**Background**

An operator of packaging and feeding machines runs its own plant and pays for its own repairs. Its indexing axes need a three-phase stepper motor with wiring terminals inside its housing. The power modules are already in the cabinets. They run on 230 V, have a 325 V bus and count the steps, so no feedback is wanted. The axes are horizontal and needn't hold without power.

**Goals**

- 16.5 N m at 4.75 A per phase, 560 W at 540 rpm, and 3,000 rpm at most.
- A natural step of 1.5° or finer.
- Shaft loads: 300 N across at 20 mm from the flange, 330 N pull, 60 N push, and 19.7 N m.
- Bearings that last 20,000 h at 540 rpm under these loads.
- An electrician can change the cable on the machine with hand tools, leaving winding and rotor undisturbed.

**Constraints**

- Flange 110 mm square, with four 9 mm holes on an 89 mm square. The M8 screws go in from the motor's side.
- Pilot 56 h8, 3 mm high. Shaft end 19 j6 × 28 mm, with a 6 × 6 × 22 key.
- At most 185 mm behind the flange face and within a 115 mm square. On one side, the cable and earth connections may reach 95 mm from the axis.
- At most 10 kg, so that one fitter can lift it.
- Screened cable, 4 × 1.5 mm², 8 to 12 mm across, through an M20 × 1.5 entry.
- Housing IP56. IP41 is enough at the shaft.
- Surroundings up to 40 °C; winding to thermal class F.
- 5,000 motors a year.

The maker is a motor builder with machining, winding, sheet-metal, welding and test shops. Its suppliers cover forgings, pressings, castings, extrusions, mouldings, rubber, magnets and standard parts.

**Design reasoning**

## What the brief asks of the rotor and shaft

The rated torque sets the iron and magnets. The 560 W point needs 560 / 56.5 rad/s = 9.9 N m at 540 rpm. The side load acts 29 mm ahead of the front bearing's centre, and the bearings stand 116.5 mm apart. That puts 300 × 145.5 / 116.5 = 375 N on the front bearing and 75 N on the rear one.

## Getting 16.5 N m into 185 mm

1. **A toothed rotor with magnets inside it.** A rotor with alternating magnets on its rim would need 80 poles for a 1.5° step. On a 65 mm rotor each would be only 2.6 mm wide. A plain iron rotor has only the winding's field, and the copper already carries 6.7 A/mm². I choose the hybrid type: 50 teeth, three phases, and a step of 360 / (50 × 6) = 1.2°.

2. **Two rotor modules.** Each has two 22 mm toothed cores with a 3 mm ring magnet between them.
   - The four cores need a mean shear of 16.5 / (2π × 0.0325² × 0.088) = 28 kPa at the rim.
   - Each magnet should give about 2 mWb, or 0.76 T over its 2,630 mm². A single magnet feeding the same iron would need 1.5 T, more than NdFeB retains.
   - Three modules make a motor about 214 mm long and over 11 kg. Both limits rule it out.
   - Like poles of the two modules face each other across a 2 mm aluminium spacer.

3. **Six wound poles with eight teeth each.** A pole pitch of 60° is 8⅓ rotor teeth, which gives the third of a cycle between phases. Each coil has 39 turns of 0.95 mm wire, or 262 ampere-turns at the 6.7 A peak. With 42 turns the 325 V bus would drive too little current at speed, and leave 9.3 of the 9.9 N m needed at 540 rpm. Opposite coils are in series and the phases in star. The copper loses 3 × 4.75² × 0.54 Ω = 37 W cold.

4. **The stator sheets are the outer wall.** The yoke is about 9 mm thick at the flats and 7 mm at the corner recesses. A 4 mm sleeve within the same width would leave 5 and 3 mm. Without a sleeve the sheets also shed heat directly. The price is that varnish and paint must seal between them.

## Holding a 0.12 mm air gap

5. **Finish the two round surfaces last.** Bore and rim are stamped with 0.1 mm of stock a side. The varnished stator is then honed to 65.24 mm, and the bonded rotor ground to 65 mm on the shaft's own centres.

6. **Centre both shields in that bore.** Twelve ribs on each shield are turned to 65.22 mm, in one chucking with the bearing seat and the face. Spigot play, seats, warmth, bearing play and finishing take about 0.065 mm of the gap at worst. The shaft's bending under magnetic side pull comes on top and has to be worked out.

7. **Bearings.** A 6204 sits in front and a 6203 behind. Pull goes through the front bearing into a shoulder of the front shield. A wave spring pushes the rear outer ring forward with about 130 N. That exceeds the 60 N push plus the rotor's 25 N when the shaft points up.

8. **A stainless 303 shaft.** The magnets sit round it, and magnetic steel would short their flux. Torsion at the keyway, on the 15.5 mm of core left, is 16 × 19,700 / (π × 15.5³) = 27 MPa.

9. **Four M5 tie screws through the stack.** At 3 N m each pulls about 3 / (0.2 × 0.005) = 3 kN. Friction at the shield faces then holds 0.15 × 12,000 × 0.05 = 90 N m, against 19.7 N m. A spring pin at each end clocks the shield and earths the sheets.

## Insulating and wiring the coils

10. **One liner per slot, inside moulded end insulators.** The 0.25 mm liner stands 3 mm out of the stack at each end. The insulator's pads are 3.7 mm high, so the wire passes clear of the liner's edge. A wedge shuts each slot.

11. **A guide ring for the links.** It snaps onto the rear insulator and keeps the long sleeved links in three walled channels. It also carries a socket that stands through a window in the rear shield. Leads soldered straight through the wall would tie the shield to the winding, so a latching plug joins the two.

## Terminals, cable and sealing

12. **The terminals sit behind the rear bearing.** A box on the side would break the 115 mm square. The rear shield is 40 mm long and its cover 5 mm, which the length allows. The cable enters through a side gland. Its screen is pressed into a vee by a flat clamp, three of its cores go to a three-pole strip, and the fourth ends on an earth screw.

13. **Seals.** An O-ring lies between each shield and the stack, an FKM gasket under the cover and an FKM washer under the gland. At the shaft a gap of 0.8 mm a side, which narrows to 0.3 mm at its inner end, keeps out a 1 mm wire.

14. **Corner recesses.** They leave 10 mm from each mounting screw's axis to the body's walls, enough for a screw head and a socket.

## Making

- **Shields and cover:** die-cast A380. Walls are drafted and holes cored. Only the shields are machined, on seats, faces and threads.
- **Sheets:** 0.5 mm M400-50A, stamped. At 209 plain stator sheets a motor, that is over a million a year. The die interlocks them, and one slotted end sheet parts each pack from the next.
- **Shaft:** turned, keyways milled, seats ground between centres.
- **Insulators and guide ring:** moulded PA6-GF30 V0. Windows in the ring let the mould form its barbs without slides.
- **Liners and wedges:** die-cut class F polyester laminate; the liners are folded hot.
- **Gasket and label:** die-cut.
- **Tie screws:** headed 23MnB4 with rolled threads, hardened and zinc-plated.
- **Spacer and screen clamp:** stamped.
- **Bought:** bearings, magnets, wire, splice, connector, O-rings, spring, shims, pins, retaining ring, key, terminal strip, gland, hot-surface sign, small screws and washers.

## Assembly

1. Drive the spring pins into the stator pack. Fit insulators and liners, wind the coils, and push in wedges and splice.
2. Snap on the guide ring with its socket, lay the links and solder the ends. Varnish, bake and hone.
3. Bond cores, unmagnetised magnets and spacer on the shaft. Fit shim and retaining ring, grind the rim, wash, and press on the bearings.
4. Fit the rear shield with its shim, spring and O-ring.
5. Lower the rotor in through a foil sleeve. It isn't magnetic yet, so it doesn't snatch to the bore.
6. Fit the front shield and tighten the tie screws crosswise.
7. Magnetise the closed motor, the two modules in opposite senses.
8. Fit terminals, plug, clamp, earth screw and cover. Paint, then add gland, outer earth screw, key, label and hot-surface sign.

For a cable change, lock off the supply, let the bus discharge and the case cool, and take off any guard over the motor. Four screws then free the cover, and the strip, clamp and earth screw are open to a screwdriver.

## Check against the brief

| Target | Verdict |
|---|---|
| 16.5 N m at 4.75 A | To be tested; estimate 16.7 N m holding |
| 560 W at 540 rpm | To be tested; estimate 10.1 N m, of 9.9 needed. Coils of 42 turns would hold 18 N m and give about 10 N m at this speed before iron losses, and 40 W of these take 0.7 N m of it, which leaves only 9.3. With 39 turns of the same wire the 325 V bus drives more current at speed: by proportion 10 × 42 / 39 − 0.7 = 10.1 N m, with 18 × 39 / 42 = 16.7 N m holding. Both pass by only 1 to 2% on estimates, so if a test falls short, longer cores with fewer turns must use some of the 20 mm left in length |
| 3,000 rpm | To be tested |
| Step 1.5° or finer | Met: 1.2° |
| Shaft loads | Met by calculation: 27 MPa in torsion and 13 MPa in bending at the keyway, tripled for its notch, make √(39² + 3 × 81²) = 146 MPa, where 303 has about 240 MPa of yield and fatigue strength; the spring's 130 N outweighs the 60 N push |
| Bearings 20,000 h | To be tested for grease. Fatigue life isn't shown until the magnetic side pull is known. Without it, with pull and spring the front load is 0.56 × 375 + 1.7 × 460 = 990 N, and 12.7 kN of rating gives about 65,000 h; 20,000 h leaves room for some 850 N of side pull there. The grease must be chosen for its life at the case's 110 °C |
| Cable change by hand | Met: a hex key for the cover, a screwdriver inside and a 22 mm spanner for the gland nut; the motor's own leads stay on the strip |
| Flange, pilot, shaft end, M20 entry | Met: 110 mm, 9 mm holes on 89 mm; pilot 55.98 × 3 mm, where h8 allows 55.954 to 56; 19 j6 × 28 mm, key 6 × 6 × 22; M20 × 1.5 |
| Length 185 mm | Met: 165 mm |
| 115 mm square; 95 mm at the connections | Met by the motor alone: just over 110 mm; 85 mm at the gland. Missed where hands can reach the case, as the guard needed there goes outside the square |
| 10 kg | Met by estimate: 8.2 kg, or 8.7 kg summed by piece |
| Cable 8 to 12 mm | Met: the gland takes 6 to 12 mm |
| IP56, IP41 | To be tested, above all the sheet joints |
| Class F at 40 °C | To be tested; estimate 120 °C in the winding at speed in still air, of 155 °C allowed. The moulder must still show that the PA6-GF30 suits class F |
| 5,000 a year | Not shown: needs cycle times for winding, honing and grinding |

In still air the case may reach 85 °C at standstill and, 10 K below the winding, about 110 °C at speed. That is too hot to touch and for nitrile seals, so long runs at speed need a machine's flange that carries the heat away. A hot-surface sign therefore sits on top of the rear shield. The cover gasket, gland washer and gland seal are of FKM, and the gland is of nickel-plated brass, rated for 150 °C; polyamide glands commonly stop at 100 °C. The manual asks for a cable that stands the heat too, and for a guard where hands can reach the case. Such a guard takes room outside the 115 mm square. Its size, fixing and air openings have to be worked out on the machine, and the temperatures have to be measured with it in place. The model doesn't have the guard. The operator must still say whether the machine offers that flange and that room.

Weak spots I accept:

- A push beyond the spring's force moves the shaft back by up to 0.6 mm.
- Bearings can't be changed on site. A magnetised rotor in a 0.12 mm gap needs a guided fixture, so the operator exchanges the motor and sends it in.

design.py (build123d, millimetres) builds the pieces and their assembly, and ends with product, the parts list, where each made piece names the folder of its shop programs. Its other words: bodies: what moves as one, the first standing still; joins: how the copies of a body hold; joints: a tree, each at 0 in the pose drawn; cables: drawn only; order: each copy with the way it comes from, and how far; show: about six seconds of the product at work; in_place: wound, tied or threaded where it sits; yearly: how many are made in a year; spec: the ratings, loads, sizes and flows of such a product; drives: what moves each axis; tools: tool points with their payload. Part 1 of 2:

FILE: design.py
"""Three-phase hybrid stepper motor, 110 mm flange, with terminal compartment.

The main pieces are built about the motor's axis, which is their z. The shields and the shaft
measure z from the flange face, so the body lies at negative z. The gland is on the -x side.
"""

import math

from build123d import *


# Body
FRAME = 110
RECESS = 20.5  # along each corner, for the key of the mounting screw
RECESS_R = 9
RIDGE_R = 4
FRONT_L = 15
STACK_L = 105
REAR_L = 40
COVER_L = 5
STACK_FRONT = -FRONT_L
STACK_REAR = STACK_FRONT - STACK_L
REAR_END = STACK_REAR - REAR_L

# Flange, IM B5 for M8 screws
FLANGE_T = 10
FLANGE_R = 10.5
MOUNT_PITCH = 89
MOUNT_D = 9
PILOT_D = 55.98  # 56 h8
PILOT_H = 3
PASSAGE_D = 20.6  # IP41 gap round the shaft
ROOT_SINK_AT, ROOT_SINK_L, ROOT_SINK_W, ROOT_SINK = (42.5, 35.5), 19, 6.5, 1.5  # thins the root of each ear for the die
MOUTH_D, MOUTH_FLOOR = 24, 1.5  # recess in the pilot
TIE_AT = (29, 48.5)
TIE_D, TIE_L = 5, 120
TIE_WIRE, TIE_THREAD_L, TIE_SOCKET, TIE_SOCKET_DEPTH = 4.5, 18, 4, 2.5
TIE_HEAD_D, TIE_HEAD_EDGE = 8.5, 0.4
TIE_HOLE_D = 5.5
NOTCH_W, NOTCH_DEPTH = 13, 3.5
TIE_SEAT_D, TIE_SEAT = 9.5, NOTCH_DEPTH + TIE_D  # the head lies level with the notch's floor

# Die castings
STOCK = 0.3  # on faces that are machined
FLANGE_DRAFT = 1.5
REAR_DRAFT = 0.8
CORE_DRAFT = 3
CAST_R = 1
LEAD_IN = 0.5
WINDING_ROOM_R = 47.6
FRONT_ROOM, REAR_ROOM = 12.5, 13.5  # depth for the winding heads, with 3 of air over the copper
HUB_WALL = 3.5
RIBS, RIB_W, RIB_R = 12, 5, 33.6  # they centre a shield in the stator's bore
SPIGOT_PLAY, SPIGOT_L = 0.02, 3  # in the honed bore
SPIGOT_RELIEF = 0.5
POCKET_WALL, POCKET_LEGS, POCKET_R = 2.2, (20.5, 11), 1.5  # lightens a ridge
FRONT_POCKET_FLOOR = -5.5
CORING_D, CORING_AT = 5, (-28.5, 48.8)
SMALL_CORING_D, SMALL_CORING_AT = 4, (19.5, 50.7)
O_RING_D, O_RING_CORD = 98, 1.5  # ISO 3601
GROOVE_W, GROOVE_DEPTH = 2, 1.15
GROOVE_R = (O_RING_D + O_RING_CORD) / 2

# Stator
SHEET = 0.5
# The dies stack and interlock their sheets, and count them by the strip's measured thickness: a pack is true to half a sheet
STATOR_SHEETS = round(STACK_L / SHEET)
LOCK_L, LOCK_W, LOCK_H = 4, 1.5, 0.4  # a lanced bridge, clinched by its flanks under that of the next sheet
# The wound stator is honed, and the bonded rotor ground on the shaft's centres, each within 0.005.
# Spigots, seats and bearing play then take 0.065 of the gap at worst, with the shields warm.
ROTOR_D, AIR_GAP = 65, 0.12
GAP_STOCK = 0.1  # a side, stamped on the bore and on the rotor's rim
BORE_R = ROTOR_D / 2 + AIR_GAP
SPIGOT_D = 2 * BORE_R - SPIGOT_PLAY
POLES, POLE_W = 6, 22  # a winding slot lies on +x
POLE_PITCH = 360 / POLES
POLE_TEETH, POLE_TOOTH_PITCH = 8, 7.05
TOOTH_GAP, TOOTH_DEPTH = 2.6, 1.5  # round gaps, which leave teeth of 0.37 pitch
SHOE_X, YOKE_R, YOKE_ARC = 36.5, 45.7, 24  # the flat backs of the pole shoes, and the slot's floor
SLOT_CORNER_R, SLOT_MOUTH = 1.3, 4.2
POLE_ROOT_R, RIDGE_LOCK_AT = 44.5, (-27, 49)  # four poles and four ridges have an interlock
PEG_HOLE_D = 2.5  # in the other two poles, for the slot insulators
# A spring pin from each end earths the sheets, and clocks the shield there
PIN_D, PIN_L, PIN_WALL, PIN_SLIT = 4, 60, 0.8, 0.4  # ISO 8752
PIN_OUT, PIN_HOLE_DEPTH = 5, 6  # in a shield
FRONT_PIN_AT, REAR_PIN_AT = SMALL_CORING_AT, (-SMALL_CORING_AT[0], -SMALL_CORING_AT[1])

# Winding. A liner runs through each slot in one piece, and a wedge shuts its mouth: 3.2 of creepage or more from copper to iron
LINER_T, LINER_PLAY, LINER_OUT = 0.25, 0.02, 3  # it stands out at both ends of the stack
LINER_L = STACK_L + 2 * LINER_OUT
LINER_INSET = LINER_PLAY + LINER_T
WEDGE_W, WEDGE_T, WEDGE_R = 14.6, 0.35, 2  # it laps each lip of the liner by 5
CAP_T, CAP_H, CAP_R = 3.7, 9.7, 46.8  # the slot insulator's pads, which carry the wire over the liners' ends, and its lips
CAP_PLAY, CAP_EDGE_R, CAP_MOUTH = 0.05, 1, 10  # the wire's first layer bends round the pads' edges
CAP_WALL, CAP_RIB, CAP_POCKET_X = 1.3, 2.6, (37.2, 44.4)  # two pockets under each pad
PEG_D, PEG_L = PEG_HOLE_D - 0.1, 3
LIP_R, LIP_T, LIP_LEAN, CAP_DRAFT = 35.8, 1, 0.09, 1
BEAD, BEAD_FOOT = 0.6, 2.9  # catch for the guide ring
COIL_TURNS, COIL_WIRE, COIL_BUILD = 39, 0.95, 5.8
COIL_INSET, COIL_R = 0.33, 37.95  # from the iron, and over the wedges
HOOKS, HOOK_W, HOOK_T, HOOK_L = 3, 4, 1, 7.7
HOOK_PLAY, CATCH_PLAY = 0.1, 0.25  # beside the bead, and under it
BARB, BARB_LAND, BARB_WINDOW = 0.55, 0.3, 1.2
HOOK_R, CATCH = LIP_R - BEAD - HOOK_PLAY, BEAD_FOOT - CAP_H - CATCH_PLAY
RING_R, RING_T = HOOK_R - HOOK_T, 1.2
LINK_D = 1.6  # coil wire in a glass-silicone sleeve
TRACK_W, TRACK_WALL, TRACK_H = 1.9, 1, 1.7  # a channel on the guide ring for each link
INNER_TRACK, MIDDLE_TRACK, OUTER_TRACK = (38.6 + k * (TRACK_W + TRACK_WALL) for k in range(3))
RING_OUT_R = OUTER_TRACK + TRACK_W / 2 + TRACK_WALL
RING_NOTCH_W, RING_NOSE_L, RING_NOSE_PLAY = 12, 2.5, 0.2
INNER_NOTCHES, OUTER_NOTCHES = (120, 240), (60, 180, 300)  # over these slots
STAR_SLOT, SPLICE_W, SPLICE_T, SPLICE_L = 240, 4, 3, 12
SOCKET_X, SOCKET_PITCH = 41.7, 4.2  # on the guide ring, over the slot on +x
SOCKET_W, SOCKET_L, SOCKET_H, SOCKET_WALL = 5.4, 14, 10, 0.8
SOCKET_PEG_D, SOCKET_PEG_SPAN, SOCKET_PEG_PLAY = 2, 9, 0.15  # two pegs locate it, and its foot is bonded
SOCKET_TAG, SOCKET_PLAY = 2.5, 0.3
PLUG_NOSE, PLUG_H, PLUG_PLAY = 7, 10, 0.05
LATCH_W, LATCH_T, LATCH_BARB, LATCH_AT = 3.4, 0.9, 0.7, 8
SOCKET_FOOT = STACK_REAR - CAP_H - RING_T
LEAD_D = 2  # 0.75 mm2

# Rotor
TEETH = 50
TOOTH_PITCH = 360 / TEETH
CORE_SHEETS = 44
CORE_L = CORE_SHEETS * SHEET
CORE_BORE = 22
NOSE_W, NOSE_H = 4, 2  # keys each core to the shaft
ROTOR_LOCK_R = 24  # four interlocks
GRIP_D, GRIP_R, GRIP_ANGLE = 4, 17, 45  # two holes for the gripper's pins; they lie askew to the nose
MAGNET_D, MAGNET_BORE, MAGNET_T = 62, 22.2, 3
SPACER_T = 2
MODULE_L = 2 * CORE_L + MAGNET_T
ROTOR_L = 2 * MODULE_L + SPACER_T
ROTOR_FRONT = STACK_FRONT - (STACK_L - ROTOR_L) / 2
ROTOR_REAR = ROTOR_FRONT - ROTOR_L
# The cores are sorted into sets of four within 0.3; with magnets and spacer the rotor is within 0.5
ROTOR_SHIM_D, ROTOR_SHIM_T = 30, 1  # DIN 988, chosen from 0.1 to 1.9 to take that up
CLIP_FRONT = ROTOR_REAR - ROTOR_SHIM_T

# Shaft and bearings
SHAFT_D, SHAFT_L = 19, 28  # DIN 748 short shaft end, 19 j6
KEY_W, KEY_L, KEYWAY_DEPTH = 6, 22, 3.5  # DIN 6885 A, the longest that the shaft end takes
KEYWAY_W, KEYWAY_L = KEY_W - 0.03, KEY_L + 0.2  # P9, tight on the key
KEY_AT = 15
KEY_ANGLE = 210
FRONT_BEARING = (20, 47, 14, 28.6)  # 6204-2Z C3: bore, outside, width, inner ring
REAR_BEARING = (17, 40, 12, 24.4)  # 6203-2Z C3
FRONT_SHOULDER = -2
REAR_SHOULDER = CLIP_FRONT - 3
BEARING_FIT = 0.01  # journals k6, seats H7
COLLAR_D = 26
COLLAR_FRONT = FRONT_SHOULDER - FRONT_BEARING[2]
SHAFT_END = REAR_SHOULDER - REAR_BEARING[2]
CORE_SEAT_D = CORE_BORE - 0.03
NOSE_WAY_W, NOSE_WAY_DEPTH = NOSE_W + 0.05, NOSE_H + 0.2
RELIEF_W, RELIEF_DEPTH = 2, 0.25  # for the grinding wheel
UNDERCUT_W = 1.1  # lets the first core, which spans it, lie on the collar
CENTRE_D, CENTRE_CONE_D, CENTRE_DEPTH = 2.5, 5.3, 6  # DIN 332 A
CLIP_D, CLIP_T, CLIP_GROOVE_W = 21, 1.2, 1.3  # DIN 471 for a shaft of 22
FRONT_RELIEF_D, REAR_RELIEF_D, SEAT_RELIEF = 39, 31, 1  # behind the inner rings
SPRING_D, SPRING_BORE, SPRING_T = 39, 32, 0.6
SPRING_ROOM, SPRING_FREE, SPRING_WAVES = 1.2, 2.3, 3  # about 130 N as fitted, against a push of 60 N and the rotor's 25 N
SPRING_BITE = 0.2  # it is drawn only this far into bearing and shim, not at its free height
# Stack, shields, shaft and bearings together stray by 0.55
SHIM_D, SHIM_BORE, SHIM_T = 39.3, 32, 1  # chosen from 0.1 to 1.9, to set the spring's room within 0.05
SPRING_FLOOR = SHAFT_END - SPRING_ROOM - SHIM_T

# Terminal compartment
BEARING_WALL = 2.5
FLOOR = STACK_REAR - REAR_ROOM - BEARING_WALL
SEAM_INSET = round((REAR_L + STOCK) * math.tan(math.radians(REAR_DRAFT)), 2)
BOX_WALL, BOX_DRAFT, BOX_CORNER_R = 4.2, 2, 2.5
COVER_BOSS_R = 6.3
GLAND_PAD_W, GLAND_PAD_X = 28, 46.8
EARTH_BOSS_W, EARTH_BOSS_X = 8, 42.5
STRIP_PITCH, STRIP_W, STRIP_L = 11, 22, 56
STRIP_FOOT, STRIP_H, STRIP_SEAT = 7, 15, -143
STRIP_AT, STRIP_SPAN = 13, 48  # 29 from the screen clamp, for the cores' bends and lugs
STRIP_SCREWS = [(STRIP_AT, STRIP_SPAN / 2), (STRIP_AT, -STRIP_SPAN / 2)]
TERMINAL_ROW, TERMINAL_T = 6, 1
# The screws draw the clamp down on any braid of 5.5 to 10, in a vee; with no cable it lies on its bosses
CLAMP_AT, CLAMP_SPAN, CLAMP_SEAT = -32, 22, -146.5
CLAMP_SCREWS = [(CLAMP_AT, CLAMP_SPAN / 2), (CLAMP_AT, -CLAMP_SPAN / 2)]
CLAMP_W, CLAMP_L, CLAMP_T, CLAMP_CORNER_R = 10, 32, 2, 2
SADDLE_T, SADDLE_DEPTH, SADDLE_SLOPE = 4, 5.2, 30
PE_AT, PE_SEAT = (-16, -32), -144
BOSS_D, PE_BOSS_D = 9, 10.5
WINDOW_X, WINDOW_L, WINDOW_R = (34, 45.4), 17, 2.5  # the winding's socket stands through it
COVER_SCREW_AT = (-27.5, 47.5)
COVER_DRAFT, COVER_EDGE_R = 2, 0.8
COVER_WALL = 2.5
COVER_HOLE_D, COVER_HEAD_D = 4.5, 9  # ISO 10642 M4
COVER_THROAT = COVER_L - (COVER_HEAD_D - COVER_HOLE_D) / 2
COVER_LIP_R, COVER_LIP_T, COVER_LIP = 47.4, 2, 2
GASKET_RIM, GASKET_T, GASKET_ROOM = 0.9, 2, 1.6
GASKET_PLAY, GASKET_CORNER_R = 0.2, 2
GASKET_BULGE = 1.1  # room beside the cover's lip
COVER_LAND_R = 3.8  # bare metal round each screw bears on the shield, and earths the cover

# Tapped holes: thread, pitch, depth of thread, depth of drill
TIE_TAP = (5, 0.8, 11, 13.5)
COVER_TAP = (4, 0.7, 8.5, 10)
EARTH_TAP = (4, 0.7, 7, 8.5)
SMALL_TAP = (3, 0.5, 6, 7.5)
CLAMP_TAP = (3, 0.5, 10.5, 11.5)
TAP_MOUTH = 0.2
SMALL_HOLE_D = 3.4  # clears M3
WASHER_T = 0.5  # DIN 137, squeezed flat
CORING_END = REAR_END + COVER_TAP[3] + BEARING_WALL

# Cable entry, outer earth screw and label
GLAND_AT = REAR_END - COVER_L + 20
GLAND_THREAD, GLAND_PITCH, GLAND_THREAD_L = 20, 1.5, 8  # EN 60423 M20 x 1.5
GLAND_SEAT_D, GLAND_SEAT = 28, 54.3  # spot face on the drafted wall
GLAND_AF, GLAND_HEX_H, GLAND_BORE = 24, 6, 12.5
GLAND_NECK_D, GLAND_NECK_TOP = 18, 19
GLAND_CLAWS, GLAND_CLAW_D, GLAND_CLAW_TOP = 16, 16, 28
GLAND_TIP_BORE, GLAND_TIP_T = 12.7, 0.8  # the claws' tips reach over the seal
GLAND_SEAL_D, GLAND_SEAL_BORE = 14.2, 12  # with the nut slack
GLAND_WASHER_T = 0.8  # squeezed from 1
NUT_AF, NUT_FOOT, NUT_HEX_TOP, NUT_TOP = 22, 8, 23, 30.5
NUT_DOME_R, NUT_MOUTH = 3.5, 14
NUT_FLUTES, NUT_FLUTE_PITCH, NUT_FLUTE_DEPTH = 9, 1.1, 0.1
GLAND_TURN, NUT_TURN = -5, 12
EARTH_Y, EARTH_Z = 22, -137.5
EARTH_POCKET_W, EARTH_POCKET_FOOT, EARTH_POCKET_R, EARTH_SEAT = 11, 12, 3.5, 53.7
LABEL_W, LABEL_L, LABEL_R, LABEL_T = 26, 49, 2, 0.2
LABEL_Y, LABEL_Z = -5, -141
SIGN_W, SIGN_H, SIGN_R, SIGN_Z = 25, 21.7, 2, -145  # hot-surface sign, on top of the rear shield

UP = (Align.CENTER, Align.CENTER, Align.MIN)
DOWN = (Align.CENTER, Align.CENTER, Align.MAX)


def lean(depth, draft):
    """How far a drafted wall moves over its depth."""
    return depth * math.tan(math.radians(draft))


def polar(r, angle):
    return (r * math.cos(math.radians(angle)), r * math.sin(math.radians(angle)))


def pinwheel(x, y):
    """A point and its three quarter turns."""
    return [(x, y), (-y, x), (-x, -y), (y, -x)]


COVER_HOLES = pinwheel(COVER_SCREW_AT[0], -COVER_SCREW_AT[1])  # as seen from behind


def body_outline():
    """The square section with a recess in each corner."""
    with BuildSketch() as outline:
        Rectangle(FRAME, FRAME)
        with GridLocations(FRAME, FRAME, 2, 2):
            Rectangle(2 * RECESS, 2 * RECESS, mode=Mode.SUBTRACT)
        fillet(outline.vertices().sort_by_distance((0, 0, 0))[:4], RECESS_R)
        fillet(outline.vertices().sort_by_distance((0, 0, 0))[-8:], RIDGE_R)
    return outline.sketch


def box_outline():
    """The mouth of the terminal compartment, with a boss for each screw of the cover."""
    with BuildSketch() as mouth:
        add(body_outline())
        offset(amount=-SEAM_INSET - BOX_WALL - BOX_CORNER_R)
        with Locations(*pinwheel(*COVER_SCREW_AT)):
            Circle(COVER_BOSS_R + BOX_CORNER_R, mode=Mode.SUBTRACT)
        offset(amount=BOX_CORNER_R)
    return mouth.sketch


def slot_corners(inset=0):
    """Of the winding slot on +x: at the shoe and at the yoke on one side, where the floor's tangents meet, and back."""
    slope, half = math.radians(POLE_PITCH / 2), math.radians(YOKE_ARC / 2)
    apex, floor = (POLE_W / 2 + inset) / math.sin(slope), (YOKE_R - inset) / math.cos(half)
    shoe = (SHOE_X + inset, (SHOE_X + inset - apex) * math.tan(slope))
    wide = (floor - apex) / (1 / math.tan(slope) + math.tan(half))
    yoke = (floor - wide * math.tan(half), wide)
    return [(shoe[0], -shoe[1]), (yoke[0], -yoke[1]), (floor, 0), yoke, shoe]


def slot_outline(inset=0):
    """The winding slot on +x, between two poles."""
    with BuildSketch() as slot:
        Polygon(*slot_corners(inset), align=None)
        fillet(slot.vertices().sort_by(Axis.X)[-1], YOKE_R - inset)
        by_width = slot.vertices().sort_by(Axis.Y)
        fillet([by_width[0], by_width[-1], *slot.vertices().group_by(Axis.X)[0]], SLOT_CORNER_R - inset)
    return slot.sketch


def half_section(points, rounded=(), radius=CAST_R):
    """Half of a round shape, to revolve about z; the corners numbered in rounded get a radius."""
    with BuildSketch(Plane.XZ) as section:
        Polygon(*points, align=None)
        if rounded:
            fillet([section.vertices().sort_by_distance((*points[k], 0))[0] for k in rounded], radius)
    return section.sketch


def tapped_hole(tap):
    """A blind tapped hole into -z, with the drill's point."""
    d, pitch, threaded, drilled = tap
    core = (d - pitch) / 2
    with BuildPart() as hole:
        revolve(half_section([(0, 0), (d / 2 + TAP_MOUTH, 0), (d / 2, -TAP_MOUTH), (d / 2, -threaded), (core, -threaded),
                              (core, -drilled), (0, -drilled - lean(core, 20))]), Axis.Z)
    return hole.part


def shield_inside(face, depth, seat_d, way):
    """What the die's core leaves of a shield's stator side: the room for the winding heads, and the ribbed hub.

    face: where the stack lies; way: +1 or -1, from there into the shield.
    """
    floor, tip = face + way * depth, face - way * (SPIGOT_L + STOCK)
    hub_r, hub_h = seat_d / 2 + HUB_WALL, abs(tip - floor)
    with BuildPart() as room:
        revolve(half_section([(hub_r, tip), (hub_r + lean(hub_h, CORE_DRAFT), floor),
                              (WINDING_ROOM_R - lean(depth, CORE_DRAFT), floor),
                              (WINDING_ROOM_R + lean(SPIGOT_L + STOCK, CORE_DRAFT), tip)], rounded=(1, 2)), Axis.Z)
    with BuildPart() as ribs:
        with BuildSketch(Plane((0, 0, floor), (1, 0, 0), (0, 0, -way))):
            with PolarLocations(RIB_R, RIBS, start_angle=180 / RIBS):
                RectangleRounded(RIB_R - seat_d / 2 - 1, RIB_W, 1.2, align=(Align.MAX, Align.CENTER))
        extrude(amount=hub_h, taper=BOX_DRAFT)
    return room.part, ribs.part


def stator_side_cuts(face, seat_d, seat_floor, way):
    """What is machined off a shield's stator side: face, spigot, bearing seat and O-ring groove."""
    tip, out = face - way * SPIGOT_L, face - way * (SPIGOT_L + 2 * STOCK)
    spigot, seat, rim = SPIGOT_D / 2, (seat_d + BEARING_FIT) / 2, (RIB_R + WINDING_ROOM_R) / 2
    with BuildPart() as cuts:
        revolve(half_section([
            (0, out), (FRAME, out), (FRAME, face), (rim, face), (rim, face + way * SPIGOT_RELIEF),
            (spigot, face + way * SPIGOT_RELIEF), (spigot, tip + way * LEAD_IN), (spigot - LEAD_IN, tip),
            (seat + LEAD_IN, tip), (seat, tip + way * LEAD_IN), (seat, seat_floor), (0, seat_floor)]), Axis.Z)
        with BuildSketch(Plane.XY.offset(face)):
            Circle(GROOVE_R + GROOVE_W / 2)
            Circle(GROOVE_R - GROOVE_W / 2, mode=Mode.SUBTRACT)
        extrude(amount=way * GROOVE_DEPTH)
    return cuts.part


def cone(d, start, end, draft=CORE_DRAFT):
    """A drafted pin or boss on the z axis, d across at start and thinner toward end."""
    with BuildPart() as pin:
        revolve(half_section([(0, start), (d / 2, start), (d / 2 - lean(abs(end - start), draft), end), (0, end)]), Axis.Z)
    return pin.part


def boss(d, top):
    """It stands on the floor of the terminal compartment, with a radius at its root."""
    foot, buried = d / 2 + 1.5 * CAST_R, FLOOR + CAST_R
    with BuildPart() as stud:
        revolve(half_section([(0, buried), (foot, buried), (foot, FLOOR), (d / 2, FLOOR), (d / 2 - lean(FLOOR - top, CORE_DRAFT), top),
                              (0, top)], rounded=(3,)), Axis.Z)
    return stud.part


def ridge_pockets(face, floor):
    """Cores in the ridges, outside the O-ring: a pocket where no tie screw passes, and a pin beside each that does."""
    x, y = RECESS + POCKET_WALL - FRAME / 2, FRAME / 2 - POCKET_WALL
    with BuildSketch() as pocket:
        Polygon((x, y), (x, y - POCKET_LEGS[1]), (x + POCKET_LEGS[0], y), align=None)
        fillet(pocket.vertices(), POCKET_R)
    with BuildPart() as cores:
        with BuildSketch(Plane.XY.offset(face)):
            with PolarLocations(0, 4):
                add(pocket.sketch)
        extrude(amount=floor - face, taper=CORE_DRAFT)
        fillet(cores.edges().filter_by_position(Axis.Z, floor - 0.01, floor + 0.01), CAST_R / 2)
        with Locations(*pinwheel(*SMALL_CORING_AT)):
            add(cone(SMALL_CORING_D, face, floor))
    return cores.part


def front_casting():
    """The front shield as it leaves the die, which parts behind the flange's ears."""
    seat_d, back = FRONT_BEARING[1], STACK_FRONT - STOCK
    tip, shoulder = back - SPIGOT_L, FRONT_SHOULDER - STOCK
    relief, top = FRONT_SHOULDER + SEAT_RELIEF, PILOT_H + STOCK
    room, ribs = shield_inside(STACK_FRONT, FRONT_ROOM, seat_d, 1)
    with BuildPart() as casting:
        # the neck, which blends into the backs of the ears
        extrude(Plane((0, 0, -FLANGE_T), (1, 0, 0), (0, 0, -1)) * body_outline(), -back - FLANGE_T, taper=FLANGE_DRAFT)
        with Locations((0, 0, -FLANGE_T)):
            Box(FRAME + FLANGE_T, FRAME + FLANGE_T, FLANGE_T, align=UP)
        fillet(casting.faces().filter_by(Plane.XY).sort_by(Axis.Z)[1].inner_wires()[0].edges(), CAST_R)
        with Locations((0, 0, -FLANGE_T)):
            Box(FRAME, FRAME, FRONT_L, align=DOWN, mode=Mode.INTERSECT)
        # flange, pilot and hub
        with BuildSketch(Plane.XY.offset(-FLANGE_T)):
            RectangleRounded(FRAME, FRAME, FLANGE_R)
        extrude(amount=FLANGE_T + STOCK, taper=FLANGE_DRAFT)
        add(cone(PILOT_D + 2 * STOCK + 0.3, STOCK, top))
        add(cone(2 * RIB_R, back, tip))
        add(room, mode=Mode.SUBTRACT)
        add(ribs)
        # cored bearing seat, relief and shaft passage
        seat, passage = seat_d / 2 - STOCK, PASSAGE_D / 2 - STOCK
        revolve(half_section([(0, tip), (seat, tip), (seat - lean(shoulder - tip, BOX_DRAFT), shoulder),
                              (FRONT_RELIEF_D / 2 + 0.3, shoulder), (FRONT_RELIEF_D / 2, relief), (passage, relief),
                              (passage - lean(MOUTH_FLOOR - relief, CORE_DRAFT), MOUTH_FLOOR), (0, MOUTH_FLOOR)], (2, 4), CAST_R / 2),
                Axis.Z, mode=Mode.SUBTRACT)
        add(cone(MOUTH_D + STOCK, top, MOUTH_FLOOR, 2 * CORE_DRAFT), mode=Mode.SUBTRACT)
        # notches for the heads of the tie screws
        with BuildSketch(Plane((0, 0, STOCK), (1, 0, 0), (0, 0, -1))):
            with PolarLocations(0, 4):
                with Locations((TIE_AT[0], -TIE_AT[1] - NOTCH_W / 2)):
                    RectangleRounded(NOTCH_W, 2 * NOTCH_W, NOTCH_W / 2 - 1)
        extrude(amount=NOTCH_DEPTH + STOCK, taper=2 * CORE_DRAFT, mode=Mode.SUBTRACT)
        with GridLocations(MOUNT_PITCH, MOUNT_PITCH, 2, 2):
            add(cone(MOUNT_D - 2 * STOCK, STOCK, -FLANGE_T), mode=Mode.SUBTRACT)
        # a sunk pad at the root of each ear
        with BuildSketch(Plane.XY.offset(STOCK)):
            with PolarLocations(0, 4):
                with Locations(ROOT_SINK_AT):
                    SlotOverall(ROOT_SINK_L, ROOT_SINK_W)
        extrude(amount=-ROOT_SINK - STOCK, taper=30, mode=Mode.SUBTRACT)
        with Locations(*pinwheel(*TIE_AT)):
            add(cone(TIE_HOLE_D - 2 * STOCK, back, -NOTCH_DEPTH), mode=Mode.SUBTRACT)
        add(ridge_pockets(back, FRONT_POCKET_FLOOR), mode=Mode.SUBTRACT)
    return casting.part


def make_front_shield():
    pilot, passage, out = PILOT_D / 2, PASSAGE_D / 2, PILOT_H + 2 * STOCK
    with BuildPart() as shield:
        add(front_casting())
        add(stator_side_cuts(STACK_FRONT, FRONT_BEARING[1], FRONT_SHOULDER, 1), mode=Mode.SUBTRACT)
        # flange face, pilot and shaft passage
        revolve(half_section([(0, FRONT_SHOULDER), (passage, FRONT_SHOULDER), (passage, PILOT_H),
                              (pilot - LEAD_IN, PILOT_H), (pilot, PILOT_H - LEAD_IN),
                              (pilot, 0), (FRAME, 0), (FRAME, out), (0, out)]), Axis.Z, mode=Mode.SUBTRACT)
        with GridLocations(MOUNT_PITCH, MOUNT_PITCH, 2, 2):
            Hole(MOUNT_D / 2, FRONT_L)
        with Locations(*pinwheel(*TIE_AT)):
            CounterBoreHole(TIE_HOLE_D / 2, TIE_SEAT_D / 2, TIE_SEAT, FRONT_L)
        with Locations(facing_rear(*FRONT_PIN_AT, STACK_FRONT)):
            Hole(PIN_D / 2, PIN_HOLE_DEPTH)
    return shield.part


def socket_window():
    """Cored through the bearing wall; its draft leads the winding's socket in."""
    with BuildPart() as window:
        with BuildSketch(Plane((sum(WINDOW_X) / 2, 0, STACK_REAR - REAR_ROOM), (1, 0, 0), (0, 0, -1))):
            RectangleRounded(WINDOW_X[1] - WINDOW_X[0], WINDOW_L, WINDOW_R)
        extrude(amount=BEARING_WALL, taper=2 * CORE_DRAFT)
    return window.part


def rear_casting():
    """The rear shield as it leaves the die, which parts at the stator's side."""
    seat_d, front, back = REAR_BEARING[1], STACK_REAR + STOCK, REAR_END - STOCK
    tip, shoulder = front + SPIGOT_L, SPRING_FLOOR + STOCK
    relief = SPRING_FLOOR - SEAT_RELIEF
    pad, pad_r = relief - BEARING_WALL, seat_d / 2 + BEARING_WALL
    room, ribs = shield_inside(STACK_REAR, REAR_ROOM, seat_d, -1)
    with BuildPart() as casting:
        extrude(Plane((0, 0, front), (1, 0, 0), (0, 0, -1)) * body_outline(), front - back, taper=REAR_DRAFT)
        add(cone(2 * RIB_R, front, tip))
        add(room, mode=Mode.SUBTRACT)
        add(ribs)
        # terminal compartment, with pads for the bearing, the gland and the outer earth screw
        box = extrude(Pos(0, 0, back) * box_outline(), FLOOR - back, taper=BOX_DRAFT, mode=Mode.PRIVATE)
        add(box.fillet(CAST_R, box.edges().group_by(Axis.Z)[-1]), mode=Mode.SUBTRACT)
        add(cone(2 * pad_r + 2 * (FLOOR - pad), FLOOR, pad, 45))
        for x, y, width, top in ((GLAND_PAD_X, 0, GLAND_PAD_W, back), (EARTH_BOSS_X, EARTH_Y, EARTH_BOSS_W, EARTH_Z - EARTH_BOSS_W / 2)):
            with BuildSketch(Plane((-x, y, FLOOR), (1, 0, 0), (0, 0, -1))):
                RectangleRounded(EARTH_SEAT - x, width, BOX_CORNER_R, align=(Align.MAX, Align.CENTER))
            extrude(amount=FLOOR - top, taper=BOX_DRAFT)
        with Locations(*pinwheel(*TIE_AT)):
            add(cone(2 * TIE_D, FLOOR, STACK_REAR - TIE_TAP[3] - HUB_WALL))
        # cored bearing seat
        seat = seat_d / 2 - STOCK
        revolve(half_section([(0, tip), (seat, tip), (seat - lean(tip - shoulder, BOX_DRAFT), shoulder),
                              (REAR_RELIEF_D / 2 + 0.3, shoulder), (REAR_RELIEF_D / 2, relief), (0, relief)], (2, 4), CAST_R / 2),
                Axis.Z, mode=Mode.SUBTRACT)
        # bosses for the terminal strip, the screen clamp and the inner earth screw
        with Locations(*STRIP_SCREWS):
            add(boss(BOSS_D, STRIP_SEAT))
        with Locations(*CLAMP_SCREWS):
            add(boss(BOSS_D, CLAMP_SEAT))
        with Locations(PE_AT):
            add(boss(PE_BOSS_D, PE_SEAT))
        # saddle with a vee under the cable's screen
        root, rise = CLAMP_SEAT + SADDLE_DEPTH, lean(CLAMP_SPAN / 2, SADDLE_SLOPE)
        with BuildSketch(Plane((CLAMP_AT, 0, FLOOR), (1, 0, 0), (0, 0, -1))):
            Rectangle(SADDLE_T, CLAMP_SPAN)
        saddle = extrude(amount=FLOOR - CLAMP_SEAT - CAST_R, taper=CORE_DRAFT, mode=Mode.PRIVATE)
        with BuildSketch(Plane.YZ.offset(CLAMP_AT)) as vee:
            Polygon((0, root), (-CLAMP_SPAN / 2, root - rise), (CLAMP_SPAN / 2, root - rise), align=None)
            fillet(vee.vertices().sort_by(Axis.Y)[-1], 2 * CAST_R)
        add(saddle - extrude(amount=SADDLE_T, both=True, mode=Mode.PRIVATE))
        add(socket_window(), mode=Mode.SUBTRACT)
        # cores in the ridges, and leads for their tapped holes
        add(ridge_pockets(front, FLOOR + HUB_WALL), mode=Mode.SUBTRACT)
        with Locations(*pinwheel(*CORING_AT)):
            add(cone(CORING_D, FLOOR + HUB_WALL, CORING_END), mode=Mode.SUBTRACT)
        with Locations(*pinwheel(*TIE_AT)):
            add(cone(TIE_TAP[0] - TIE_TAP[1] - 0.2, front, STACK_REAR - TIE_TAP[2] + 1), mode=Mode.SUBTRACT)
        with Locations(*pinwheel(*COVER_SCREW_AT)):
            add(cone(COVER_TAP[0] - COVER_TAP[1] - 0.1, back, REAR_END + COVER_TAP[2] - 2), mode=Mode.SUBTRACT)
    return casting.part


def facing_rear(x, y, z):
    """A place on a face that looks to the rear."""
    return Location((x, y, z), (180, 0, 0))


def on_gland_side(seat, y, z):
    """A place on the gland's side of the rear shield; its x points up in the product."""
    return Plane((-seat, y, z), (0, 1, 0), (-1, 0, 0))


def make_rear_shield():
    with BuildPart() as shield:
        add(rear_casting())
        add(stator_side_cuts(STACK_REAR, REAR_BEARING[1], SPRING_FLOOR, -1), mode=Mode.SUBTRACT)
        split(bisect_by=Plane.XY.offset(REAR_END), keep=Keep.TOP)
        with Locations(*[(x, y, STACK_REAR) for x, y in pinwheel(*TIE_AT)]):
            add(tapped_hole(TIE_TAP), mode=Mode.SUBTRACT)
        with Locations((*REAR_PIN_AT, STACK_REAR)):
            Hole(PIN_D / 2, PIN_HOLE_DEPTH)
        with Locations(*[facing_rear(x, y, REAR_END) for x, y in pinwheel(*COVER_SCREW_AT)]):
            add(tapped_hole(COVER_TAP), mode=Mode.SUBTRACT)
        with Locations(*[facing_rear(x, y, STRIP_SEAT) for x, y in STRIP_SCREWS]):
            add(tapped_hole(SMALL_TAP), mode=Mode.SUBTRACT)
        with Locations(*[facing_rear(x, y, CLAMP_SEAT) for x, y in CLAMP_SCREWS]):
            add(tapped_hole(CLAMP_TAP), mode=Mode.SUBTRACT)
        with Locations(facing_rear(*PE_AT, PE_SEAT), on_gland_side(EARTH_SEAT, EARTH_Y, EARTH_Z).location):
            add(tapped_hole(EARTH_TAP), mode=Mode.SUBTRACT)
        # spot face and thread for the gland
        with Locations(on_gland_side(GLAND_SEAT, 0, GLAND_AT).location):
            Cylinder(GLAND_SEAT_D / 2, FRAME / 2 - GLAND_SEAT, align=UP, mode=Mode.SUBTRACT)
            Cylinder(GLAND_THREAD / 2, GLAND_THREAD_L + 2 * GLAND_PITCH, align=DOWN, mode=Mode.SUBTRACT)
        # pocket for the outer earth screw, open toward the ridge
        with BuildSketch(on_gland_side(EARTH_SEAT, EARTH_POCKET_FOOT, EARTH_Z)):
            RectangleRounded(FRAME / 4, EARTH_POCKET_W, EARTH_POCKET_R, align=(Align.MIN, Align.CENTER))
        extrude(amount=FRAME / 2 - EARTH_SEAT, mode=Mode.SUBTRACT)
    return shield.part


def gasket_outline(screws=pinwheel(*COVER_SCREW_AT), play=GASKET_PLAY):
    """It passes inside the screws of the cover."""
    with BuildSketch() as rim:
        add(body_outline())
        offset(amount=-SEAM_INSET - GASKET_RIM - play - GASKET_CORNER_R)
        with Locations(*screws):
            Circle(COVER_LAND_R + play + GASKET_CORNER_R, mode=Mode.SUBTRACT)
        offset(amount=GASKET_CORNER_R)
    return rim.sketch


def make_cover():
    """Its seam is at z = 0, its outer face on top."""
    lip, ceiling = COVER_LIP_R, COVER_L - COVER_WALL
    dish = lip - COVER_LIP_T - lean(ceiling + COVER_LIP, 2 * CORE_DRAFT)
    with BuildPart() as cover:
        with BuildSketch():
            add(body_outline())
            offset(amount=-SEAM_INSET)
        extrude(amount=COVER_L, taper=COVER_DRAFT)
        fillet(cover.edges().group_by(Axis.Z)[-1], COVER_EDGE_R)
        # recess for the gasket
        extrude(gasket_outline(COVER_HOLES, 0), GASKET_ROOM, taper=CORE_DRAFT, mode=Mode.SUBTRACT)
        # centring lip, and the dish inside it
        revolve(half_section([(0, -COVER_LIP), (lip - LEAD_IN, -COVER_LIP), (lip, LEAD_IN - COVER_LIP),
                              (lip + 0.2, GASKET_ROOM), (0, GASKET_ROOM)]), Axis.Z)
        revolve(half_section([(0, -COVER_LIP), (lip - COVER_LIP_T, -COVER_LIP), (dish, ceiling), (0, ceiling)], (2,)),
                Axis.Z, mode=Mode.SUBTRACT)
        # countersinks for ISO 10642 M4
        with Locations(*COVER_HOLES):
            add(countersink(), mode=Mode.SUBTRACT)
    return cover.part


def countersink():
    head, hole, throat = COVER_HEAD_D / 2, COVER_HOLE_D / 2, COVER_THROAT
    with BuildPart() as sunk:
        revolve(half_section([(0, 0), (hole + lean(throat, CORE_DRAFT), 0), (hole, throat), (head, COVER_L), (0, COVER_L)]), Axis.Z)
    return sunk.part


def ring(outside, bore, thickness):
    with BuildPart() as flat:
        with BuildSketch():
            Circle(outside / 2)
            Circle(bore / 2, mode=Mode.SUBTRACT)
        extrude(amount=thickness)
    return flat.part


def gasket_opening():
    with BuildSketch() as opening:
        add(box_outline())
        Circle(COVER_LIP_R + GASKET_BULGE)
    return opening.sketch


def make_cover_gasket():
    with BuildPart() as gasket:
        with BuildSketch():
            add(gasket_outline())
            add(gasket_opening(), mode=Mode.SUBTRACT)
        extrude(amount=GASKET_T)
    return gasket.part


def stator_gaps():
    """Centres of the gaps between the teeth of all poles."""
    return [polar(BORE_R + TOOTH_DEPTH - TOOTH_GAP / 2, (pole + 0.5) * POLE_PITCH + (k - (POLE_TEETH - 2) / 2) * POLE_TOOTH_PITCH)
            for pole in range(POLES) for k in range(POLE_TEETH - 1)]


def lamination(outline, locks, end):
    """A sheet with its interlocks; a pack's end sheet has slots there, which take the bridges of the next."""
    foot, top = LOCK_L / 2, LOCK_L / 2 - LOCK_H
    with BuildPart() as bridge:
        with BuildSketch(Plane.XZ):
            Polygon((-foot, 0), (foot, 0), (top, LOCK_H), (-top, LOCK_H), align=None)
        extrude(amount=LOCK_W / 2, both=True)
    with BuildPart() as sheet:
        extrude(outline, SHEET)
        with Locations(*[Location(at, angle) for at, angle in locks]):
            if end:
                Box(LOCK_L, LOCK_W, SHEET, align=UP, mode=Mode.SUBTRACT)
            else:
                add(bridge.part, mode=Mode.SUBTRACT)
                with Locations((0, 0, SHEET)):
                    add(bridge.part)
    return sheet.part


PEG_HOLES = [(0, POLE_ROOT_R), (0, -POLE_ROOT_R)]
# Each interlock's place, and the angle of its length
STATOR_LOCKS = [*zip(pinwheel(*RIDGE_LOCK_AT), (0, 90, 180, 270)),
                *[(polar(POLE_ROOT_R, half + side * POLE_PITCH / 2), 0) for half in (0, 180) for side in (-1, 1)]]
ROTOR_LOCKS = [(polar(ROTOR_LOCK_R, angle), angle + 90) for angle in (0, 90, 180, 270)]
GRIP_HOLES = [polar(GRIP_R, GRIP_ANGLE + half) for half in (0, 180)]


def stator_outline():
    with BuildSketch() as outline:
        add(body_outline())
        Circle(BORE_R, mode=Mode.SUBTRACT)
        with PolarLocations(0, POLES):
            add(slot_outline(), mode=Mode.SUBTRACT)
        with PolarLocations(BORE_R, POLES):
            Rectangle(YOKE_R - BORE_R, SLOT_MOUTH, mode=Mode.SUBTRACT)
        with Locations(*stator_gaps()):
            Circle(TOOTH_GAP / 2, mode=Mode.SUBTRACT)
        with Locations(*pinwheel(*TIE_AT)):
            Circle(TIE_HOLE_D / 2, mode=Mode.SUBTRACT)
        with Locations(FRONT_PIN_AT, REAR_PIN_AT):
            Circle(PIN_D / 2, mode=Mode.SUBTRACT)
        with Locations(*PEG_HOLES):
            Circle(PEG_HOLE_D / 2, mode=Mode.SUBTRACT)
    return outline.sketch


def make_stator_lamination():
    return lamination(stator_outline(), STATOR_LOCKS, end=False)


def make_stator_end_lamination():
    return lamination(stator_outline(), STATOR_LOCKS, end=True)


def make_spring_pin():
    """As it sits in its hole, squeezed from 4.5."""
    outside, bore = PIN_D / 2, PIN_D / 2 - PIN_WALL
    with BuildPart() as pin:
        revolve(half_section([(bore, 0), (outside - 0.3, 0), (outside, PIN_WALL), (outside, PIN_L - PIN_WALL),
                              (outside - 0.3, PIN_L), (bore, PIN_L)]), Axis.Z)
        with Locations((outside, 0, 0)):
            Box(PIN_D, PIN_SLIT, PIN_L, align=UP, mode=Mode.SUBTRACT)
    return pin.part


def rotor_gaps():
    """Centres of the gaps; they stand a quarter pitch off the nose, so a core that is turned over is half a pitch off."""
    return [polar(ROTOR_D / 2 - TOOTH_DEPTH + TOOTH_GAP / 2, 90 + (k + 0.25) * TOOTH_PITCH) for k in range(TEETH)]


def rotor_outline():
    with BuildSketch() as outline:
        Circle(ROTOR_D / 2)
        with Locations(*rotor_gaps()):
            Circle(TOOTH_GAP / 2, mode=Mode.SUBTRACT)
        Circle(CORE_BORE / 2, mode=Mode.SUBTRACT)
        with Locations((0, CORE_BORE / 2)):
            RectangleRounded(NOSE_W, 2 * NOSE_H, SHEET)
        with Locations(*GRIP_HOLES):
            Circle(GRIP_D / 2, mode=Mode.SUBTRACT)
    return outline.sketch


def make_rotor_lamination():
    return lamination(rotor_outline(), ROTOR_LOCKS, end=False)


def make_rotor_end_lamination():
    return lamination(rotor_outline(), ROTOR_LOCKS, end=True)


def make_magnet():
    return ring(MAGNET_D, MAGNET_BORE, MAGNET_T)


def make_module_spacer():
    return ring(MAGNET_D, MAGNET_BORE, SPACER_T)


def make_rotor_shim():
    return ring(ROTOR_SHIM_D, CORE_BORE, ROTOR_SHIM_T)


def make_slot_liner():
    """In the slot on +x; z = 0 is the stack's middle."""
    with BuildPart() as liner:
        with BuildSketch():
            add(slot_outline(LINER_PLAY))
            add(slot_outline(LINER_INSET), mode=Mode.SUBTRACT)
            with Locations((SHOE_X, 0)):
                Rectangle(SLOT_MOUTH, SLOT_MOUTH, mode=Mode.SUBTRACT)
        extrude(amount=LINER_L / 2, both=True)
    return liner.part


def make_slot_wedge():
    with BuildPart() as wedge:
        with BuildSketch():
            RectangleRounded(WEDGE_W, LINER_L, WEDGE_R)
        extrude(amount=WEDGE_T)
    return wedge.part


def cap_mouths():
    """The gaps in the inner lip, for the winding needle."""
    wide = CAP_MOUTH / 2 + lean(CAP_H, CAP_DRAFT)
    with BuildPart() as mouths:
        for k in range(POLES):
            with BuildSketch(Plane.YZ.rotated((0, 0, k * POLE_PITCH)).offset(BORE_R)):
                Polygon((-CAP_MOUTH / 2, 0), (CAP_MOUTH / 2, 0), (wide, CAP_H), (-wide, CAP_H), align=None)
            extrude(amount=COIL_R - BORE_R, dir=(*polar(1, k * POLE_PITCH), 0))
    return mouths.part


def cap_pockets():
    width = (POLE_W - CAP_RIB) / 2 - CAP_PLAY - CAP_WALL
    with BuildPart() as pockets:
        with BuildSketch():
            with PolarLocations(sum(CAP_POCKET_X) / 2, POLES, start_angle=POLE_PITCH / 2):
                with GridLocations(0, width + CAP_RIB, 1, 2):
                    RectangleRounded(CAP_POCKET_X[1] - CAP_POCKET_X[0], width, CAP_WALL)
        extrude(amount=CAP_T - CAP_WALL, taper=CAP_DRAFT)
    return pockets.part


def make_slot_insulator():
    """It lies on the stack at z = 0, round the liners' ends: a pad on each pole, between two lips."""
    inner, outer = LIP_R + LIP_T, YOKE_R + CAP_PLAY
    foot = POLE_W / 2 - CAP_PLAY
    crown = foot - lean(CAP_T, CAP_DRAFT)
    with BuildPart() as pad:
        with BuildSketch(Plane.YZ) as section:
            Polygon((-foot, 0), (foot, 0), (crown, CAP_T), (-crown, CAP_T), align=None)
            fillet(section.vertices().group_by(Axis.Y)[-1], CAP_EDGE_R)
        extrude(amount=CAP_R)
        add(ring(outer + CAP_R, LIP_R + inner, CAP_H), mode=Mode.INTERSECT)
    with BuildPart() as insulator:
        revolve(half_section([(LIP_R, 0), (inner, 0), (inner - LIP_LEAN, CAP_H), (LIP_R, CAP_H), (LIP_R - BEAD, BEAD_FOOT),
                              (LIP_R - LIP_LEAN / 2, BEAD_FOOT)]), Axis.Z)
        add(cap_mouths(), mode=Mode.SUBTRACT)
        revolve(half_section([(outer, 0), (CAP_R, 0), (CAP_R - LIP_LEAN, CAP_H), (outer + LIP_LEAN, CAP_H)]), Axis.Z)
        with PolarLocations(0, POLES, start_angle=POLE_PITCH / 2):
            add(pad.part)
        add(cap_pockets(), mode=Mode.SUBTRACT)
        with Locations(*PEG_HOLES):
            add(cone(PEG_D, 0, -PEG_L))
    return insulator.part


def make_coil():
    """On the pole along +x; z = 0 is the stack's middle."""
    # five layers of seven turns and one of four, drawn as one solid
    window = (POLE_W + 2 * COIL_INSET, STACK_L + 2 * CAP_T)
    with BuildPart() as coil:
        with BuildSketch(Plane.YZ):
            RectangleRounded(window[0] + 2 * COIL_BUILD, window[1] + 2 * COIL_BUILD, COIL_BUILD + CAP_EDGE_R)
            RectangleRounded(*window, CAP_EDGE_R, mode=Mode.SUBTRACT)
        extrude(amount=YOKE_R)
        with BuildSketch(Plane.XY.rotated((0, 0, 180))):
            Circle(YOKE_R - COIL_INSET)
            Circle(COIL_R, mode=Mode.SUBTRACT)
        extrude(amount=STACK_L, both=True, mode=Mode.INTERSECT)
        rims = [face for face in coil.faces() if face.inner_wires()]
        fillet([edge for face in rims for edge in face.edges()], 1)
    return coil.part


def make_star_splice():
    """Its back lies on the liner of the slot on +x, and its mouth is at z = 0."""
    with BuildPart() as splice:
        with BuildSketch() as section:
            Circle(YOKE_R - LINER_INSET)
            with Locations((YOKE_R - LINER_INSET, 0)):
                Rectangle(2 * SPLICE_T, SPLICE_W, mode=Mode.INTERSECT)
            fillet(section.vertices(), SPLICE_W / 5)
        extrude(amount=SPLICE_L)
    return splice.part


def barb_windows():
    """They let the mould form the barbs of the guide ring's hooks."""
    with BuildPart() as windows:
        for k in range(HOOKS):
            with BuildSketch(hook_plane(k)):
                Polygon((HOOK_R, CATCH), (HOOK_R + BARB + 0.2, CATCH), (HOOK_R + BARB_WINDOW, RING_T), (HOOK_R - 0.08, RING_T), align=None)
            extrude(amount=HOOK_W / 2 + 0.5, both=True)
    return windows.part


def hook_plane(k):
    return Plane.XZ.rotated((0, 0, 90 + k * 360 / HOOKS))


def make_guide_ring():
    """It lies on the rear insulator at z = 0, and carries the links between the coils and the winding's socket."""
    nose = CAP_MOUTH + 2 * lean(CAP_H - RING_NOSE_L, CAP_DRAFT) - RING_NOSE_PLAY
    with BuildPart() as guide:
        # three channels, with a gap for the socket
        with BuildSketch(Plane.XY.offset(RING_T)):
            Circle(RING_OUT_R)
            for track in (OUTER_TRACK, MIDDLE_TRACK, INNER_TRACK):
                Circle(track + TRACK_W / 2, mode=Mode.SUBTRACT)
                Circle(track - TRACK_W / 2)
            Circle(INNER_TRACK - TRACK_W / 2 - TRACK_WALL, mode=Mode.SUBTRACT)
            with Locations((SOCKET_X, 0)):
                Rectangle(SOCKET_X / 2, SOCKET_L + 2 * SOCKET_PLAY, mode=Mode.SUBTRACT)
        extrude(amount=TRACK_H)
        add(ring(2 * RING_OUT_R, 2 * RING_R, RING_T))
        for k in range(HOOKS):
            with BuildSketch(hook_plane(k)):
                Polygon((RING_R, 0), (RING_R + 0.1, -HOOK_L), (HOOK_R + BARB / 2, -HOOK_L), (HOOK_R + BARB, CATCH - BARB_LAND),
                        (HOOK_R + BARB, CATCH), (HOOK_R, CATCH), (HOOK_R, 0), align=None)
            extrude(amount=HOOK_W / 2, both=True)
        add(barb_windows(), mode=Mode.SUBTRACT)
        # noses clock it in the gaps of the insulator's lip
        with BuildSketch():
            with Locations(*[Location(polar(LIP_R, slot), slot) for slot in OUTER_NOTCHES]):
                RectangleRounded(RING_T, nose, RING_T / 3)
        extrude(amount=-RING_NOSE_L)
        # notches, open to the edge, so that the uncut links are laid in from the side
        with BuildSketch():
            for slots, end, side in ((INNER_NOTCHES, MIDDLE_TRACK + TRACK_W / 3, Align.MAX), (OUTER_NOTCHES, MIDDLE_TRACK - TRACK_W / 3, Align.MIN)):
                with Locations(*[Location(polar(end, slot), slot) for slot in slots]):
                    RectangleRounded(CAP_R / 3, RING_NOTCH_W, TRACK_W, align=(side, Align.CENTER))
            with Locations((SOCKET_X - SOCKET_W / 2, 0)):
                RectangleRounded(CAP_R / 3, SOCKET_L - SOCKET_WALL, TRACK_W / 2, align=(Align.MAX, Align.CENTER))
            with Locations((SOCKET_X, 0)):
                with GridLocations(0, SOCKET_PEG_SPAN, 1, 2):
                    Circle(SOCKET_PEG_D / 2)
        extrude(amount=RING_T + TRACK_H, mode=Mode.SUBTRACT)
    return guide.part


def plug_nose(play):
    """Two cut corners key it."""
    with BuildSketch() as nose:
        Rectangle(SOCKET_W - 2 * (SOCKET_WALL + play), SOCKET_L - 2 * (SOCKET_WALL + play))
        chamfer(nose.vertices().group_by(Axis.X)[-1], 1.5 * SOCKET_WALL)
    return nose.sketch


def make_winding_socket():
    """It stands on z = 0, with its solder tags and its catch toward -x."""
    # housing and tags are drawn as one solid, without the pins
    side = -SOCKET_W / 2
    with BuildPart() as socket:
        with BuildSketch():
            RectangleRounded(SOCKET_W, SOCKET_L, SOCKET_WALL)
        extrude(amount=SOCKET_H)
        chamfer(socket.edges().group_by(Axis.Z)[-1], LEAD_IN)
        extrude(Pos(0, 0, SOCKET_H) * plug_nose(0), -PLUG_NOSE, mode=Mode.SUBTRACT)
        with GridLocations(0, SOCKET_PEG_SPAN, 1, 2):
            Cylinder((SOCKET_PEG_D - SOCKET_PEG_PLAY) / 2, RING_T, align=DOWN)
        with Locations((side, 0, LINK_D / 2)):
            with GridLocations(0, SOCKET_PITCH, 1, 3):
                Box(SOCKET_TAG, 1.1, 0.6, align=(Align.MAX, Align.CENTER, Align.CENTER))
        with BuildSketch(Plane.XZ):
            Polygon((side, LATCH_AT), (side - LATCH_BARB, LATCH_AT), (side, LATCH_AT + 2 * LATCH_BARB), align=None)
        extrude(amount=LATCH_W / 2, both=True)
    return socket.part

def make_winding_plug():
    """Its shoulder lies on the socket at z = 0, and its latch is toward -x."""
    side, catch = -SOCKET_W / 2, LATCH_AT - SOCKET_H - PLUG_PLAY
    arm, tip = side - LATCH_BARB - 2 * PLUG_PLAY, catch - 2 * LATCH_BARB
    with BuildPart() as plug:
        with BuildSketch():
            RectangleRounded(SOCKET_W, SOCKET_L, SOCKET_WALL)
        extrude(amount=PLUG_H)
        extrude(plug_nose(PLUG_PLAY), -PLUG_NOSE + LEAD_IN)
        chamfer(plug.edges().group_by(Axis.Z)[0], LEAD_IN)
        with BuildSketch(Plane.XZ):
            Polygon((side, PLUG_H), (arm - LATCH_T, PLUG_H), (arm - LATCH_T, tip), (arm, tip), (side - 2 * PLUG_PLAY, catch), (arm, catch),
                    (arm, PLUG_H - 2 * LATCH_T), (side, PLUG_H - 2 * LATCH_T), align=None)
        extrude(amount=LATCH_W / 2, both=True)
    return plug.part


def shaft_outline():
    """Radius and z of the turned shaft, from its tip to its rear end."""
    end, front, rear = SHAFT_D / 2, (FRONT_BEARING[0] + BEARING_FIT) / 2, (REAR_BEARING[0] + BEARING_FIT) / 2
    collar, seat, groove = COLLAR_D / 2, CORE_SEAT_D / 2, CLIP_FRONT - CLIP_GROOVE_W
    return [
        (end - LEAD_IN, SHAFT_L), (end, SHAFT_L - LEAD_IN), (end, 0), (front, -2 * LEAD_IN),
        (front, COLLAR_FRONT + RELIEF_W), (front - RELIEF_DEPTH, COLLAR_FRONT + RELIEF_W), (front - RELIEF_DEPTH, COLLAR_FRONT),
        (collar, COLLAR_FRONT), (collar, ROTOR_FRONT),
        (seat - RELIEF_DEPTH, ROTOR_FRONT), (seat - RELIEF_DEPTH, ROTOR_FRONT - UNDERCUT_W), (seat, ROTOR_FRONT - UNDERCUT_W),
        (seat, CLIP_FRONT), (CLIP_D / 2, CLIP_FRONT), (CLIP_D / 2, groove), (seat, groove),
        (seat, REAR_SHOULDER + LEAD_IN), (seat - LEAD_IN, REAR_SHOULDER),
        (rear - RELIEF_DEPTH, REAR_SHOULDER), (rear - RELIEF_DEPTH, REAR_SHOULDER - RELIEF_W), (rear, REAR_SHOULDER - RELIEF_W),
        (rear, SHAFT_END + LEAD_IN), (rear - LEAD_IN, SHAFT_END)]


def make_shaft():
    drill, mouth = CENTRE_D / 2, CENTRE_CONE_D / 2
    centre = [(0, CENTRE_DEPTH + lean(drill, 31)), (drill, CENTRE_DEPTH), (drill, lean(mouth - drill, 60)), (mouth, 0)]
    with BuildPart() as shaft:
        revolve(half_section([(r, SHAFT_L - deep) for r, deep in centre] + shaft_outline()
                             + [(r, SHAFT_END + deep) for r, deep in reversed(centre)]), Axis.Z)
        # keyway of the shaft end, and the groove for the sheets' noses, both on +y
        with BuildSketch(Plane((0, SHAFT_D / 2 - KEYWAY_DEPTH, KEY_AT), (0, 0, 1), (0, 1, 0))):
            SlotOverall(KEYWAY_L, KEYWAY_W)
        with BuildSketch(Plane((0, CORE_BORE / 2 - NOSE_WAY_DEPTH, (ROTOR_FRONT + REAR_SHOULDER) / 2), (0, 0, 1), (0, 1, 0))):
            SlotCenterToCenter(ROTOR_FRONT - REAR_SHOULDER, NOSE_WAY_W)
        extrude(amount=KEY_W, mode=Mode.SUBTRACT)
    return shaft.part


def make_key():
    with BuildPart() as key:
        with BuildSketch():
            SlotOverall(KEY_L, KEY_W)
        extrude(amount=KEY_W)
        chamfer(key.edges().filter_by(Plane.XY), 0.3)
    return key.part


def make_retaining_ring():
    with BuildPart() as clip:
        with BuildSketch():
            with Locations((0, 0.6)):
                Circle(CLIP_D / 2 + 2.2)
            with Locations((-2.6, -CLIP_D / 2 - 1.9), (2.6, -CLIP_D / 2 - 1.9)):
                Circle(2.1)
                Circle(1, mode=Mode.SUBTRACT)
            Circle(CLIP_D / 2, mode=Mode.SUBTRACT)
            with Locations((0, -CLIP_D / 2)):
                Rectangle(1.6, CLIP_D / 2, mode=Mode.SUBTRACT)
        extrude(amount=CLIP_T)
    return clip.part


def ball_track(bearing):
    """Radius of the balls' circle, and of a ball."""
    bore, outside, _, _ = bearing
    return (bore + outside) / 4, 0.15 * (outside - bore)


def inner_ring(bearing):
    bore, _, width, shoulder = bearing
    pitch, ball = ball_track(bearing)
    with BuildPart() as inner:
        add(ring(shoulder, bore, width))
        with Locations((0, 0, width / 2)):
            Torus(pitch, ball + 0.04, mode=Mode.SUBTRACT)
    return inner.part


def outer_ring(bearing):
    """With both shields."""
    # the row of balls is drawn as one ring
    _, outside, width, shoulder = bearing
    pitch, ball = ball_track(bearing)
    with BuildPart() as outer:
        add(ring(outside, shoulder + 0.6, width))
        chamfer(outer.edges().filter_by(GeomType.CIRCLE).sort_by(SortBy.RADIUS)[-2:], 0.3)
        with Locations((0, 0, width / 2)):
            Cylinder(pitch + 0.7 * ball, width - 2, mode=Mode.SUBTRACT)
            Torus(pitch, ball)
    return outer.part


def make_front_inner_ring():
    return inner_ring(FRONT_BEARING)


def make_front_outer_ring():
    return outer_ring(FRONT_BEARING)


def make_rear_inner_ring():
    return inner_ring(REAR_BEARING)


def make_rear_outer_ring():
    return outer_ring(REAR_BEARING)


def make_wave_spring():
    """It is higher than its room, and presses on bearing and shim; z = 0 is its middle."""
    rise, steps = (SPRING_ROOM - SPRING_T) / 2 + SPRING_BITE, 12 * SPRING_WAVES
    rims = [Edge.make_spline([Vector(*polar(d / 2, 360 * k / steps), rise * math.cos(math.tau * SPRING_WAVES * k / steps) - SPRING_T / 2)
                              for k in range(steps)], periodic=True) for d in (SPRING_BORE, SPRING_D)]
    with BuildPart() as spring:
        add(Solid.extrude(Face.make_surface_from_curves(*rims), (0, 0, SPRING_T)))
    return spring.part


def make_shim():
    return ring(SHIM_D, SHIM_BORE, SHIM_T)


def make_o_ring():
    with BuildPart() as seal:
        Torus(GROOVE_R, O_RING_CORD / 2)
    return seal.part


def cross_recess(top, d):
    """The recess in a pan head for a thread of d."""
    with BuildPart() as recess:
        for plane in (Plane.XZ, Plane.YZ):
            with BuildSketch(plane):
                Polygon((-0.55 * d, top), (-0.15 * d, top - 0.45 * d), (0.15 * d, top - 0.45 * d), (0.55 * d, top), align=None)
            extrude(amount=0.12 * d, both=True)
    return recess.part


def shank(d, length):
    with BuildPart() as threaded:
        Cylinder(d / 2, length, align=DOWN)
        chamfer(threaded.edges().sort_by(Axis.Z)[0], 0.12 * d)
    return threaded.part


def pan_head(d):
    """ISO 7045."""
    across, high = {3: (5.6, 2.4), 4: (8, 3.1)}[d]
    with BuildPart() as head:
        Cylinder(across / 2, high, align=UP)
        fillet(head.edges().sort_by(Axis.Z)[-1], 0.6 * high)
        add(cross_recess(high, d), mode=Mode.SUBTRACT)
    return head.part


def pan_screw(d, length):
    with BuildPart() as screw:
        add(pan_head(d))
        add(shank(d, length))
    return screw.part


def make_earth_screw():
    return pan_screw(4, 6)


def make_strip_screw():
    return pan_screw(3, 12)


def make_clamp_screw():
    return pan_screw(3, 12)


def make_lock_washer():
    return ring(9, 4.3, WASHER_T)
